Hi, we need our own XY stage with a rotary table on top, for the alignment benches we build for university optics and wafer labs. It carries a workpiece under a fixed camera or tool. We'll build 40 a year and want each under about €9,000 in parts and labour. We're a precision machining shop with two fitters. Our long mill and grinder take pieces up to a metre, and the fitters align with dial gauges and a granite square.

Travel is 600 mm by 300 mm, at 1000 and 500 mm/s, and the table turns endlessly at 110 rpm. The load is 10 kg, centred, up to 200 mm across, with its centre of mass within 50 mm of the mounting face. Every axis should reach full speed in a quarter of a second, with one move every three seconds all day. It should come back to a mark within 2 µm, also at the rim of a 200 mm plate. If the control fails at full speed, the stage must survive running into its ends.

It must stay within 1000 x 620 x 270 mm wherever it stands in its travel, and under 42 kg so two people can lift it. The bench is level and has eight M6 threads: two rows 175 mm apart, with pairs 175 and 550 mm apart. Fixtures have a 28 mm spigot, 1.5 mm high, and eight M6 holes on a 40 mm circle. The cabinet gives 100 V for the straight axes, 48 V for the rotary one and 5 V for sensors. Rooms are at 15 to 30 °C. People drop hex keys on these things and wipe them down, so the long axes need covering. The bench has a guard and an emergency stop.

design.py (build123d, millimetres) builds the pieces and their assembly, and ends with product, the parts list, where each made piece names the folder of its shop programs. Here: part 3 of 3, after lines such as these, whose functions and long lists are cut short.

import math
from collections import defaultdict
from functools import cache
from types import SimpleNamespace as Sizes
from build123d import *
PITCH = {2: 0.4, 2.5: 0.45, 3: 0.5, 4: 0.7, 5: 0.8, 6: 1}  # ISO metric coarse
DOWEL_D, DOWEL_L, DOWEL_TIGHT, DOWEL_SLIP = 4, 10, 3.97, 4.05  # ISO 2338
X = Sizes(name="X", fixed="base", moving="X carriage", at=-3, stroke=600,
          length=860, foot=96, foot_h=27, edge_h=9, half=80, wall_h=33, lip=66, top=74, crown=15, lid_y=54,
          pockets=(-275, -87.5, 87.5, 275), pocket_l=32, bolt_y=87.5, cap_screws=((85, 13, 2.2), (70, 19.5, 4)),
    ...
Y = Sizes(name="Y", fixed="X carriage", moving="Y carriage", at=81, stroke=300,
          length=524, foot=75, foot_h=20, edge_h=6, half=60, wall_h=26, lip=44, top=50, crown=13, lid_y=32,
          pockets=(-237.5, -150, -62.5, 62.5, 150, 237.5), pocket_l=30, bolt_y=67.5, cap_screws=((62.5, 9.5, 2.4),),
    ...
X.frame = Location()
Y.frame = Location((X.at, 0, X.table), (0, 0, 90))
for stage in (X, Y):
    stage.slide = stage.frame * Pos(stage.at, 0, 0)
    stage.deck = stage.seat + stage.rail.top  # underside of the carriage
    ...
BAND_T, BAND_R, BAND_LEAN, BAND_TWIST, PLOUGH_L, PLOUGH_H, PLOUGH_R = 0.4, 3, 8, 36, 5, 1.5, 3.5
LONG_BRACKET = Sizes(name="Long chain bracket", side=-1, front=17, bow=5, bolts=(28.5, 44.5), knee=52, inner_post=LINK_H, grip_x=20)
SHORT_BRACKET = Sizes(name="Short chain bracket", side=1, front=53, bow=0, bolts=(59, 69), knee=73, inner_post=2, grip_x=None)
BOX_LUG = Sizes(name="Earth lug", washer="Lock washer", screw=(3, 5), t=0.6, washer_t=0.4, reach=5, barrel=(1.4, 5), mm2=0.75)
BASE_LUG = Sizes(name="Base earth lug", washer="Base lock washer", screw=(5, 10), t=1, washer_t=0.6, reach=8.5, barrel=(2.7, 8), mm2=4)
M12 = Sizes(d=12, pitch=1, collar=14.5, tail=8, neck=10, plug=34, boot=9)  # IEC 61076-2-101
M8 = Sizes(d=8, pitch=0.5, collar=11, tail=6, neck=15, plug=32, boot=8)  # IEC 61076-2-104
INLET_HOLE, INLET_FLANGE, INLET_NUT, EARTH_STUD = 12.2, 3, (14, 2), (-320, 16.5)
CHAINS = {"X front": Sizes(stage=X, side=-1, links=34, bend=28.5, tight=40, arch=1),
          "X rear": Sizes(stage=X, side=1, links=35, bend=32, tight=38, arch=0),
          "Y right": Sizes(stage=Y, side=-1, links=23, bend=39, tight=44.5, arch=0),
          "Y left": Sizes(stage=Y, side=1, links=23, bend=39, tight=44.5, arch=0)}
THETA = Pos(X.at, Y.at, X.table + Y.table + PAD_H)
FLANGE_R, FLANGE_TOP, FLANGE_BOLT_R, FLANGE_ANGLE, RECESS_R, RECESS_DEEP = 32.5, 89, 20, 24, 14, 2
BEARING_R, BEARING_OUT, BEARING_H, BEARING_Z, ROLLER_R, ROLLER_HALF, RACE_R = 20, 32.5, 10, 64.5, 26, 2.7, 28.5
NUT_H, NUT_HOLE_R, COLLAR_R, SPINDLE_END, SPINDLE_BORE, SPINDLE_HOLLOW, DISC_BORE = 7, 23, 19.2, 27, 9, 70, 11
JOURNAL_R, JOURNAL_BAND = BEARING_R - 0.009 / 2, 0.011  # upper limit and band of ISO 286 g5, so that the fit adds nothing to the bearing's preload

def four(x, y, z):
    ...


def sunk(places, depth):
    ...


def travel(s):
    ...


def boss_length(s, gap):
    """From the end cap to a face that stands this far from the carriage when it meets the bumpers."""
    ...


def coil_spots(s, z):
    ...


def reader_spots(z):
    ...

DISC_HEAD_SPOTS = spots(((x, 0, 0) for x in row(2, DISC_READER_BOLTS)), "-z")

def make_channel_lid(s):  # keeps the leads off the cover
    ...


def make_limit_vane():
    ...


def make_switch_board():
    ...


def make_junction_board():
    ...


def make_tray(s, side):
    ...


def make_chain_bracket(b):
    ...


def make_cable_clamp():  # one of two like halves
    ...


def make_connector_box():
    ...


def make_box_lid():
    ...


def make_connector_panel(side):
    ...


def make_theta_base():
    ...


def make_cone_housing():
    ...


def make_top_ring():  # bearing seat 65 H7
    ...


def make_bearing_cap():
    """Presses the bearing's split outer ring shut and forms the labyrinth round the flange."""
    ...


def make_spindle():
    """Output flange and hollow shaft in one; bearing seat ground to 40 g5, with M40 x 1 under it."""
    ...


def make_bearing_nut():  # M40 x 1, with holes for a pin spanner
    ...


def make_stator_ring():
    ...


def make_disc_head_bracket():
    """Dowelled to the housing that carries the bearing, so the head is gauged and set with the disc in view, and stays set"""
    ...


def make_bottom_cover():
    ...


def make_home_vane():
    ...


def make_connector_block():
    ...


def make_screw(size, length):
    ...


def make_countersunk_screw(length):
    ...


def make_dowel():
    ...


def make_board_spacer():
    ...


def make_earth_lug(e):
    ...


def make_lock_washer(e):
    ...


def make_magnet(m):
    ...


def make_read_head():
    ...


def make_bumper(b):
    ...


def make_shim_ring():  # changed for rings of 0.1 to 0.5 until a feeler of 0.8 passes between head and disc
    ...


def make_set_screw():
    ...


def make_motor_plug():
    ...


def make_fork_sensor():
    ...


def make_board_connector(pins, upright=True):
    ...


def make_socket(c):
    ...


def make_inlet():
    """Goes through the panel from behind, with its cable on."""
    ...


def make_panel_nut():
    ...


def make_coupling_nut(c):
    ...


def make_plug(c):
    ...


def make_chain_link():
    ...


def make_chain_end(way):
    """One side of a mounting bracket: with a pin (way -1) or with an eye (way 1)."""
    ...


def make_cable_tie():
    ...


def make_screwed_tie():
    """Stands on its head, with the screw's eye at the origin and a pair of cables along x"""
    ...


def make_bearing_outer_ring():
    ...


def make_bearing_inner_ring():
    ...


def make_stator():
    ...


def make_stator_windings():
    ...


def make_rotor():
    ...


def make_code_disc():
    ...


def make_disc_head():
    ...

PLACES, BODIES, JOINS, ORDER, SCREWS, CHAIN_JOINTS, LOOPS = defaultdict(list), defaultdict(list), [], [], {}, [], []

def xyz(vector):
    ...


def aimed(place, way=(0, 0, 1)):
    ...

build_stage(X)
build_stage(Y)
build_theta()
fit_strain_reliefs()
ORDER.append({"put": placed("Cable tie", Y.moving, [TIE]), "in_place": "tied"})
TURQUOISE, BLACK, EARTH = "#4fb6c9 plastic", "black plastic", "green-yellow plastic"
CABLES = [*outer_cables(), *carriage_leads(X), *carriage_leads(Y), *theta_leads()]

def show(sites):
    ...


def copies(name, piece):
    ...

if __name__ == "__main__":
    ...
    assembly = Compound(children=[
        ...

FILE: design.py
        *copies("Y magnet", make_magnet(Y.motor)),  # Y magnet
        *copies("X front tray", make_tray(X, -1)),  # X front tray
        *copies("X rear tray", make_tray(X, 1)),  # X rear tray
        *copies("Y right tray", make_tray(Y, -1)),  # Y right tray
        *copies("Y left tray", make_tray(Y, 1)),  # Y left tray
        *copies("X front panel", make_connector_panel(-1)),  # X front panel
        *copies("X rear panel", make_connector_panel(1)),  # X rear panel
        *copies("Long chain bracket", make_chain_bracket(LONG_BRACKET)),  # Long chain bracket
        *copies("Short chain bracket", make_chain_bracket(SHORT_BRACKET)),  # Short chain bracket
        *copies("Chain end pin", make_chain_end(-1)),  # Chain end pin
        *copies("Chain end eye", make_chain_end(1)),  # Chain end eye
        *copies("Chain link", make_chain_link()),  # Chain link
        *copies("Cable tie", make_cable_tie()),  # Cable tie
        *copies("Screwed tie", make_screwed_tie()),  # Screwed tie
        *copies("Connector box", make_connector_box()),  # Connector box
        *copies("Box lid", make_box_lid()),  # Box lid
        *copies("Limit vane", make_limit_vane()),  # Limit vane
        *copies("X bumper", make_bumper(X.bumper)),  # X bumper
        *copies("Y bumper", make_bumper(Y.bumper)),  # Y bumper
        *copies("X channel lid", make_channel_lid(X)),  # X channel lid
        *copies("Y channel lid", make_channel_lid(Y)),  # Y channel lid
        *copies("Cable clamp", make_cable_clamp()),  # Cable clamp
        *copies("Shim ring", make_shim_ring()),  # Shim ring
        *copies("Read head", make_read_head()),  # Read head
        *copies("Switch board", make_switch_board()),  # Switch board
        *copies("Junction board", make_junction_board()),  # Junction board
        *copies("Fork sensor", make_fork_sensor()),  # Fork sensor
        *copies("Board spacer", make_board_spacer()),  # Board spacer
        *copies("Earth lug", make_earth_lug(BOX_LUG)),  # Earth lug
        *copies("Lock washer", make_lock_washer(BOX_LUG)),  # Lock washer
        *copies("Base earth lug", make_earth_lug(BASE_LUG)),  # Base earth lug
        *copies("Base lock washer", make_lock_washer(BASE_LUG)),  # Base lock washer
        *copies("Theta base", make_theta_base()),  # Theta base
        *copies("Cone housing", make_cone_housing()),  # Cone housing
        *copies("Top ring", make_top_ring()),  # Top ring

        *copies("Bearing cap", make_bearing_cap()),  # Bearing cap
        *copies("Spindle", make_spindle()),  # Spindle
        *copies("Bearing nut", make_bearing_nut()),  # Bearing nut
        *copies("Set screw", make_set_screw()),  # Set screw
        *copies("Motor plug", make_motor_plug()),  # Motor plug
        *copies("Stator ring", make_stator_ring()),  # Stator ring
        *copies("Bottom cover", make_bottom_cover()),  # Bottom cover
        *copies("Home vane", make_home_vane()),  # Home vane
        *copies("Connector block", make_connector_block()),  # Connector block
        *copies("Bearing outer ring", make_bearing_outer_ring()),  # Bearing outer ring
        *copies("Bearing inner ring", make_bearing_inner_ring()),  # Bearing inner ring
        *copies("Stator", make_stator()),  # Stator
        *copies("Stator windings", make_stator_windings()),  # Stator windings
        *copies("Rotor", make_rotor()),  # Rotor
        *copies("Code disc", make_code_disc()),  # Code disc
        *copies("Disc head", make_disc_head()),  # Disc head
        *copies("Disc head bracket", make_disc_head_bracket()),  # Disc head bracket
        *copies("Dowel", make_dowel()),  # Dowel
        *copies("M12 power inlet", make_inlet()),  # M12 power inlet
        *copies("M12 theta inlet", make_inlet()),  # M12 theta inlet
        *copies("M12 signal inlet", make_inlet()),  # M12 signal inlet
        *copies("Panel nut", make_panel_nut()),  # Panel nut
        *copies("Side connector 3", make_board_connector(3, False)),  # Side connector 3
        *copies("Top connector 3", make_board_connector(3)),  # Top connector 3
        *copies("Top connector 7", make_board_connector(7)),  # Top connector 7
        *copies("Top connector 9", make_board_connector(9)),  # Top connector 9
        *copies("Top connector 15", make_board_connector(15)),  # Top connector 15
        *copies("M12 power socket", make_socket(M12)),  # M12 power socket
        *copies("M12 power plug", make_plug(M12)),  # M12 power plug
        *copies("M12 power nut", make_coupling_nut(M12)),  # M12 power nut
        *copies("M12 signal socket", make_socket(M12)),  # M12 signal socket
        *copies("M12 signal plug", make_plug(M12)),  # M12 signal plug
        *copies("M12 signal nut", make_coupling_nut(M12)),  # M12 signal nut
        *copies("M8 power socket", make_socket(M8)),  # M8 power socket
        *copies("M8 power plug", make_plug(M8)),  # M8 power plug
        *copies("M8 power nut", make_coupling_nut(M8)),  # M8 power nut
        *copies("M8 signal socket", make_socket(M8)),  # M8 signal socket
        *copies("M8 signal plug", make_plug(M8)),  # M8 signal plug
        *copies("M8 signal nut", make_coupling_nut(M8)),  # M8 signal nut
        *copies("Countersunk screw M3x8", make_countersunk_screw(8)),  # Countersunk screw M3x8
        *copies("Countersunk screw M3x12", make_countersunk_screw(12)),  # Countersunk screw M3x12
        *copies("Countersunk screw M3x16", make_countersunk_screw(16)),  # Countersunk screw M3x16
        *copies("Screw M2x5", make_screw(2, 5)),  # Screw M2x5
        *copies("Screw M2x14", make_screw(2, 14)),  # Screw M2x14
        *copies("Screw M2.5x5", make_screw(2.5, 5)),  # Screw M2.5x5
        *copies("Screw M2.5x8", make_screw(2.5, 8)),  # Screw M2.5x8
        *copies("Screw M2.5x12", make_screw(2.5, 12)),  # Screw M2.5x12
        *copies("Screw M2.5x20", make_screw(2.5, 20)),  # Screw M2.5x20
        *copies("Screw M3x5", make_screw(3, 5)),  # Screw M3x5
        *copies("Screw M3x6", make_screw(3, 6)),  # Screw M3x6
        *copies("Screw M3x8", make_screw(3, 8)),  # Screw M3x8
        *copies("Screw M3x10", make_screw(3, 10)),  # Screw M3x10
        *copies("Screw M3x16", make_screw(3, 16)),  # Screw M3x16
        *copies("Screw M3x20", make_screw(3, 20)),  # Screw M3x20
        *copies("Screw M4x10", make_screw(4, 10)),  # Screw M4x10
        *copies("Screw M4x12", make_screw(4, 12)),  # Screw M4x12
        *copies("Screw M4x16", make_screw(4, 16)),  # Screw M4x16
        *copies("Screw M4x20", make_screw(4, 20)),  # Screw M4x20
        *copies("Screw M4x30", make_screw(4, 30)),  # Screw M4x30
        *copies("Screw M4x55", make_screw(4, 55)),  # Screw M4x55
        *copies("Screw M4x60", make_screw(4, 60)),  # Screw M4x60
        *copies("Screw M5x10", make_screw(5, 10)),  # Screw M5x10
        *copies("Screw M5x12", make_screw(5, 12)),  # Screw M5x12
        *copies("Screw M5x16", make_screw(5, 16)),  # Screw M5x16
        *copies("Screw M5x20", make_screw(5, 20)),  # Screw M5x20
        *copies("Screw M5x25", make_screw(5, 25)),  # Screw M5x25
        *copies("Screw M6x25", make_screw(6, 25)),  # Screw M6x25
    ])

    BLUE, DARK, BRIGHT = "#7397b8 anodised aluminium", "#202024 anodised aluminium", "stainless steel"
    PLATE, PROFILE, SHEET = "aluminium 6061-T6", "aluminium 6063-T6", "aluminium 5052-H32"

    def made(material, finish, *names):
        return {name: {"folder": name.lower().replace(" ", "_"), "material": material, "finish": finish} for name in names}

    def bought(name, material, finish, grams, threads=()):
        return {"bought": name, "material": material, "finish": finish, "grams": grams} | ({"threads": threads} if threads else {})

    def threads(places, d, depth, pitch=None, male=False):
        return [{"male": male, "d": d, "pitch": pitch or PITCH[d], "from": xyz(a.position), "to": xyz(b.position)}
                for a, b in zip(places, sunk(places, depth))]

    def stage_pieces(s, guide, motor, grams):
        n, r, m, b = s.name, s.rail, s.motor, s.bumper
        return {**made(PROFILE, BLUE, f"{n} base", f"{n} cover"), **made(PLATE, BLUE, f"{n} end cap", f"{n} cap lid"),
                **made(PLATE, DARK, f"{n} carriage", f"{n} table", f"{n} tray clamp", f"{n} head spacer"),
                **made(SHEET, "#3a3a3e anodised aluminium", f"{n} side strip"), **made("mild steel S235", "nickel", f"{n} track plate"),
                **made("stainless steel 304", BRIGHT, f"{n} track cover"),
                **{f"{name} seal": bought(f"self-adhesive polyurethane sealing strip, low-friction face, {s.lip - s.wall_h} x {BAND_T}, cut to length",
                                          "TPU", "#3a3a3e plastic", grams[7]) | {"flexible": True} for name, c in CHAINS.items() if c.stage is s},
                f"{n} rail": bought(guide, "bearing steel", "ground steel", grams[0]),
                f"{n} ball block": bought(guide, "bearing steel", "ground steel", grams[1],
                                          threads(four(r.bolts[0] / 2, r.bolts[1] / 2, r.top), r.screw, r.deep)),
                f"{n} magnet": bought("neodymium block magnet N45SH {1} x {0} x {2}".format(*m.magnet), "neodymium", "nickel", grams[2]),
                f"{n} motor core": bought(motor, "laminated silicon steel", "steel", grams[3], threads(coil_spots(s, s.deck), r.screw, m.yoke - 0.8)),
                f"{n} motor coils": bought(motor, "copper, potted", "copper", grams[4]),
                f"{n} bumper": bought(f"profile damper {b.d} x {b.h}, stroke {b.stroke}, {b.joules} J", "TPE", "black rubber", grams[6]),
                f"{n} scale": bought(f"self-adhesive steel tape scale, 20 um period, index mark, {s.stroke + 40} long", "stainless steel", "gold", grams[5])}

    def connector_pieces(c, kind, rating, grams):
        size, plug = f"M{c.d}", f"moulded cable plug M{c.d}, {rating}"
        panel = bought(f"panel connector {size}, {rating}", "brass, nickel plated", "nickel", grams, threads([Location()], c.d, c.tail, c.pitch, True))
        return {f"{size} {kind} socket": panel | {"threads": panel["threads"] + threads([Pos(0, 0, c.neck)], c.d, 7, 1, True)},
                f"{size} {kind} plug": bought(plug, "pa66", BLACK, grams),
                f"{size} {kind} nut": bought(plug, "brass, nickel plated", "nickel", 3, threads([Location()], c.d, 5, 1))}

    CHAIN = "energy chain, 11 x 38 inside, pitch 15.5, radius 20, with end brackets"
    CODES = {"power": "S-coded, 4 pins, 630 V 12 A", "theta": "T-coded, 4 pins, 63 V 12 A", "signal": "A-coded, 17 pins, screened, 30 V 1.5 A"}
    BEARING = "crossed roller bearing 40 x 65 x 10, split outer ring, preloaded (clearance CC0), 10.6 kN"
    TORQUER = "frameless torque motor 70 x 18, bore 36, 1.25 N m, 0.81 N m/A, 48 V, with Hall sensors and thermistor"
    ENCODER = "optical encoder kit, reflective disc 46, 1638400 counts, 5 V 0.18 A"

    product = {
        "name": "XY-theta positioning stage",
        "yearly": 40,
        "pieces": {
            **stage_pieces(X, "profile rail and carriage 15, standard, 820 long, 11.4 kN",
                           "iron-core linear motor coil unit, 160 N, 450 N peak, 100 V 4 A, with Hall sensors and thermistor",
                           (1190, 180, 14.4, 840, 620, 6, 5, 13.6)),
            **stage_pieces(Y, "profile rail and carriage miniature 12, long carriage, 450 long, 5.88 kN static",
                           "iron-core linear motor coil unit, 60 N, 180 N peak, 100 V 2 A, with Hall sensors and thermistor",
                           (293, 54, 5.6, 230, 170, 3, 1, 4.5)),
            **made(SHEET, DARK, *(f"{name} tray" for name in CHAINS), "Stator ring", "Bottom cover"),
            **made(PLATE, DARK, LONG_BRACKET.name, SHORT_BRACKET.name, "Connector box", "Box lid", "X front panel", "X rear panel",
                   "Cable clamp", "Theta base", "Cone housing", "Disc head bracket"),
            **made(PLATE, "anodised aluminium", "Connector block"),
            **made("stainless steel 303", BRIGHT, "Top ring", "Bearing cap"),
            **made("stainless steel 304", BRIGHT, "Limit vane", "Home vane", "X channel lid", "Y channel lid"),
            **made("FR4", "green", "Switch board", "Junction board"),
            "Spindle": {"folder": "spindle", "material": "stainless steel 303", "finish": BRIGHT,
                        "threads": threads([Pos(0, 0, BEARING_Z - 2)], 2 * BEARING_R, NUT_H - 1, 1, True)},
            "Bearing nut": {"folder": "bearing_nut", "material": "free-cutting steel 11SMnPb30", "finish": "blackened steel",
                            "threads": threads([Pos(0, 0, NUT_H)], 2 * BEARING_R, NUT_H, 1)},
            "Read head": bought("optical encoder read head, 0.1 um, 5 V 0.15 A", "zinc die casting", "zinc", 7, threads(reader_spots(0), 2, 4)),
            "Shim ring": bought("shim ring 3 x 6 x 0.3, steel, DIN 988", "steel strip, cold rolled", "steel", 0.05),
            "Set screw": bought("set screw with brass tip M3 x 5, socket 1.5", "steel, 45H", "black steel", 0.17,
                                threads([Pos(0, 0, 5)], 3, 4.3, male=True)),
            "Motor plug": bought("latching wire-to-wire connector pair, 3 pins, pitch 3, 250 V 5 A, with adhesive holder", "pa66", BLACK, 1.5),
            "Fork sensor": bought("photo interrupter ITR9608-F, 5 V 0.02 A", "PC", BLACK, 0.7),
            "Side connector 3": bought("JST SH connector, 3 pins, side entry, with plug", "pa66", "white plastic", 0.1),
            **{f"Top connector {pins}": bought(f"JST SH connector, {pins} pins, top entry, with plug", "pa66", "white plastic", 0.2) for pins in (3, 7, 9, 15)},
            **{e.name: bought(f"crimp ring terminal M{e.screw[0]}, angled, {e.mm2} mm2", "copper, tinned", "tin", grams)
               for e, grams in ((BOX_LUG, 0.4), (BASE_LUG, 1.6))},
            "Lock washer": bought("toothed lock washer DIN 6797 A 3.2", "stainless steel", BRIGHT, 0.05),
            "Base lock washer": bought("toothed lock washer DIN 6797 A 5.3", "stainless steel", BRIGHT, 0.2),
            "Board spacer": bought("round spacer M2.5 x 3, bore 2.7, outside 5, nylon", "pa6", "natural white nylon", 0.05),
            **{f"M12 {kind} inlet": bought(f"bulkhead connector M12, rear mount, potted on its cable, {rating}", "brass, nickel plated", "nickel", 12,
                                           threads([Pos(0, 0, M12.neck)], M12.d, M12.neck + 2, M12.pitch, True)) for kind, rating in CODES.items()},
            "Panel nut": bought("thin panel nut M12x1, hexagon 14, 2 thick, brass", "brass", "nickel", 1.1,
                                threads([Pos(0, 0, INLET_NUT[1])], M12.d, INLET_NUT[1], M12.pitch)),
            **connector_pieces(M12, "power", CODES["power"], 12), **connector_pieces(M12, "signal", CODES["signal"], 12),
            **connector_pieces(M8, "power", "4 pins, 60 V 4 A", 5), **connector_pieces(M8, "signal", "12 pins, 30 V 1 A", 5),
            "Chain link": bought(CHAIN, "PA6-GF30", BLACK, 3.2),
            "Chain end pin": bought(CHAIN, "PA6-GF30", BLACK, 1.6),
            "Chain end eye": bought(CHAIN, "PA6-GF30", BLACK, 1.6),
            "Bearing outer ring": bought(BEARING, "bearing steel", "ground steel", 92.7),
            "Bearing inner ring": bought(BEARING, "bearing steel", "ground steel", 67.3),
            "Stator": bought(TORQUER, "laminated silicon steel", "steel", 160),
            "Stator windings": bought(TORQUER, "copper, potted", "copper", 130),
            "Rotor": bought(TORQUER, "steel ring with neodymium magnets", "nickel", 150),
            "Code disc": bought(ENCODER, "stainless steel", "chrome", 24),
            "Disc head": bought(ENCODER, "zinc die casting", "zinc", 5, threads(DISC_HEAD_SPOTS, 2.5, 5)),
            "Cable tie": bought("black nylon cable tie, 2.5 wide", "pa66", BLACK, 0.2),
            "Screwed tie": bought("black nylon cable tie, 2.5 wide, with screw eye M3", "pa66", BLACK, 0.4),
            "Dowel": {"bought": f"ISO2338 {DOWEL_D}x{DOWEL_L}"},
            **SCREWS},  # A4-80 where no grade is named, set with medium threadlocker, but for the earth screws, which have lock washers
        "bodies": dict(BODIES),
        "joins": JOINS,
        "joints": [
            *({"name": s.name, "type": "slide", "on": s.fixed, "moves": s.moving, "at": xyz((s.slide * Pos(0, 0, s.deck)).position),
               "axis": xyz(aimed(s.frame, (1, 0, 0))), "range": travel(s)} for s in (X, Y)),
            {"name": "theta", "type": "hinge", "on": Y.moving, "moves": "theta spindle", "axis": [0, 0, 1],
             "at": xyz((THETA * Pos(0, 0, BEARING_Z + BEARING_H / 2)).position)},
            *CHAIN_JOINTS],
        "loops": LOOPS,
        "stops": [{"joint": s.name, "at": at, "between": [f"{s.name} carriage-1", f"{s.name} bumper-{k}"]}
                  for s in (X, Y) for at, k in zip(travel(s), (2 * len(s.bumper.at), 1))],
        "bends": [[f"{name} seal-1", f"{c.stage.name} carriage-1"] for name, c in CHAINS.items()],
        "drives": [{"joint": "X", "by": ["X magnet-36", "X motor coils-1"], "rated": 160, "peak": 450, "speed": 1000},
                   {"joint": "Y", "by": ["Y magnet-25", "Y motor coils-1"], "rated": 60, "peak": 180, "speed": 500},
                   {"joint": "theta", "by": ["Stator-1", "Rotor-1"], "rated": 1.25, "peak": 3.2, "speed": 660}],
        "tools": [{"on": "Spindle-1", "at": xyz((THETA * Pos(0, 0, FLANGE_TOP)).position), "payload_kg": 10}],
        # Electrics. Fuses, supplies, drives with their I2t limits, and the two-channel stop are in the cabinet.
        # The stop brakes all three axes by their motors, then takes the torque off.
        # 100 V bus, X drive: 4 A rated, 11.3 A peak; rear panel, turquoise cable (4 x 0.75 mm2 in thin ETFE, with earth), rear X chain, X box, coils.
        # 100 V bus, Y drive: 2 A rated, 6 A peak; front panel, turquoise cable, front X chain, left Y chain, Y box, coils.
        # 48 V bus, theta drive: 1.6 A rated, 4 A peak; front panel, turquoise cable, front X chain, right Y chain, left block, plug, stator.
        # From box to coils runs a screened ETFE cable (X 3 x 0.6 mm2, Y 3 x 0.25 mm2), in a channel of its own.
        # 5 V from each drive, 0.25 A: the black, screened cable beside each motor cable ends at that axis's junction board. Encoder head,
        # Hall sensors with the winding's thermistor, and limit or home switches plug in there; the screens end on the sockets' shells.
        # The Hall sensors commutate from power-up, and the thermistor trips the drive. Software limits brake each axis within its stroke.
        # Theta's twelve pins carry its index on one core, heeded only while the home vane is in its fork.
        # Earth cores end on lugs of their own in each box; the machine's 4 mm2 bonding strap goes to the lug on the X base.
        # Mating faces and screw seats are masked in anodising.
        # The chains take fine-stranded high-flex cable for small radii, a wearing part that is laid in through their opened cross bars.
        # No axis has a brake or a fan. The stage runs behind the guard of the machine that it is bolted into.
        "cables": CABLES,
        "order": ORDER,
        "show": show([(*(end * s.stroke / 2 - s.at for s in (X, Y)), end * 180) for end in (1, -1)] + [(0, 0, 0)]),
        "carries": [{"on": ["Spindle-1"], "newtons": 100}],
        "tolerances": {"Spindle": {"features": [{"at": [JOURNAL_R, 0, BEARING_Z + BEARING_H / 2], "size": [-JOURNAL_BAND, 0], "ra": 0.4}]}},
        "stands": False,
        "mounted": ["X base-1"],
        "spec": {"grams": 36000,
                 "size": [890, 550, 238], "volts": 100, "mates": [["Spindle-1", "PCD 40"]],
                 # the bumpers' peak force when the loaded carriage runs in at full speed and peak thrust
                 "loads": [{"on": f"{s.name} end cap-1", "newtons": newtons, "way": xyz(aimed(s.frame, (1, 0, 0))),
                            "at": xyz((s.frame * Pos(s.length / 2 - boss_length(s, s.bumper.h), 0, (s.deck + s.roof) / 2)).position)}
                           for s, newtons in ((X, 5800), (Y, 1900))]},
    }
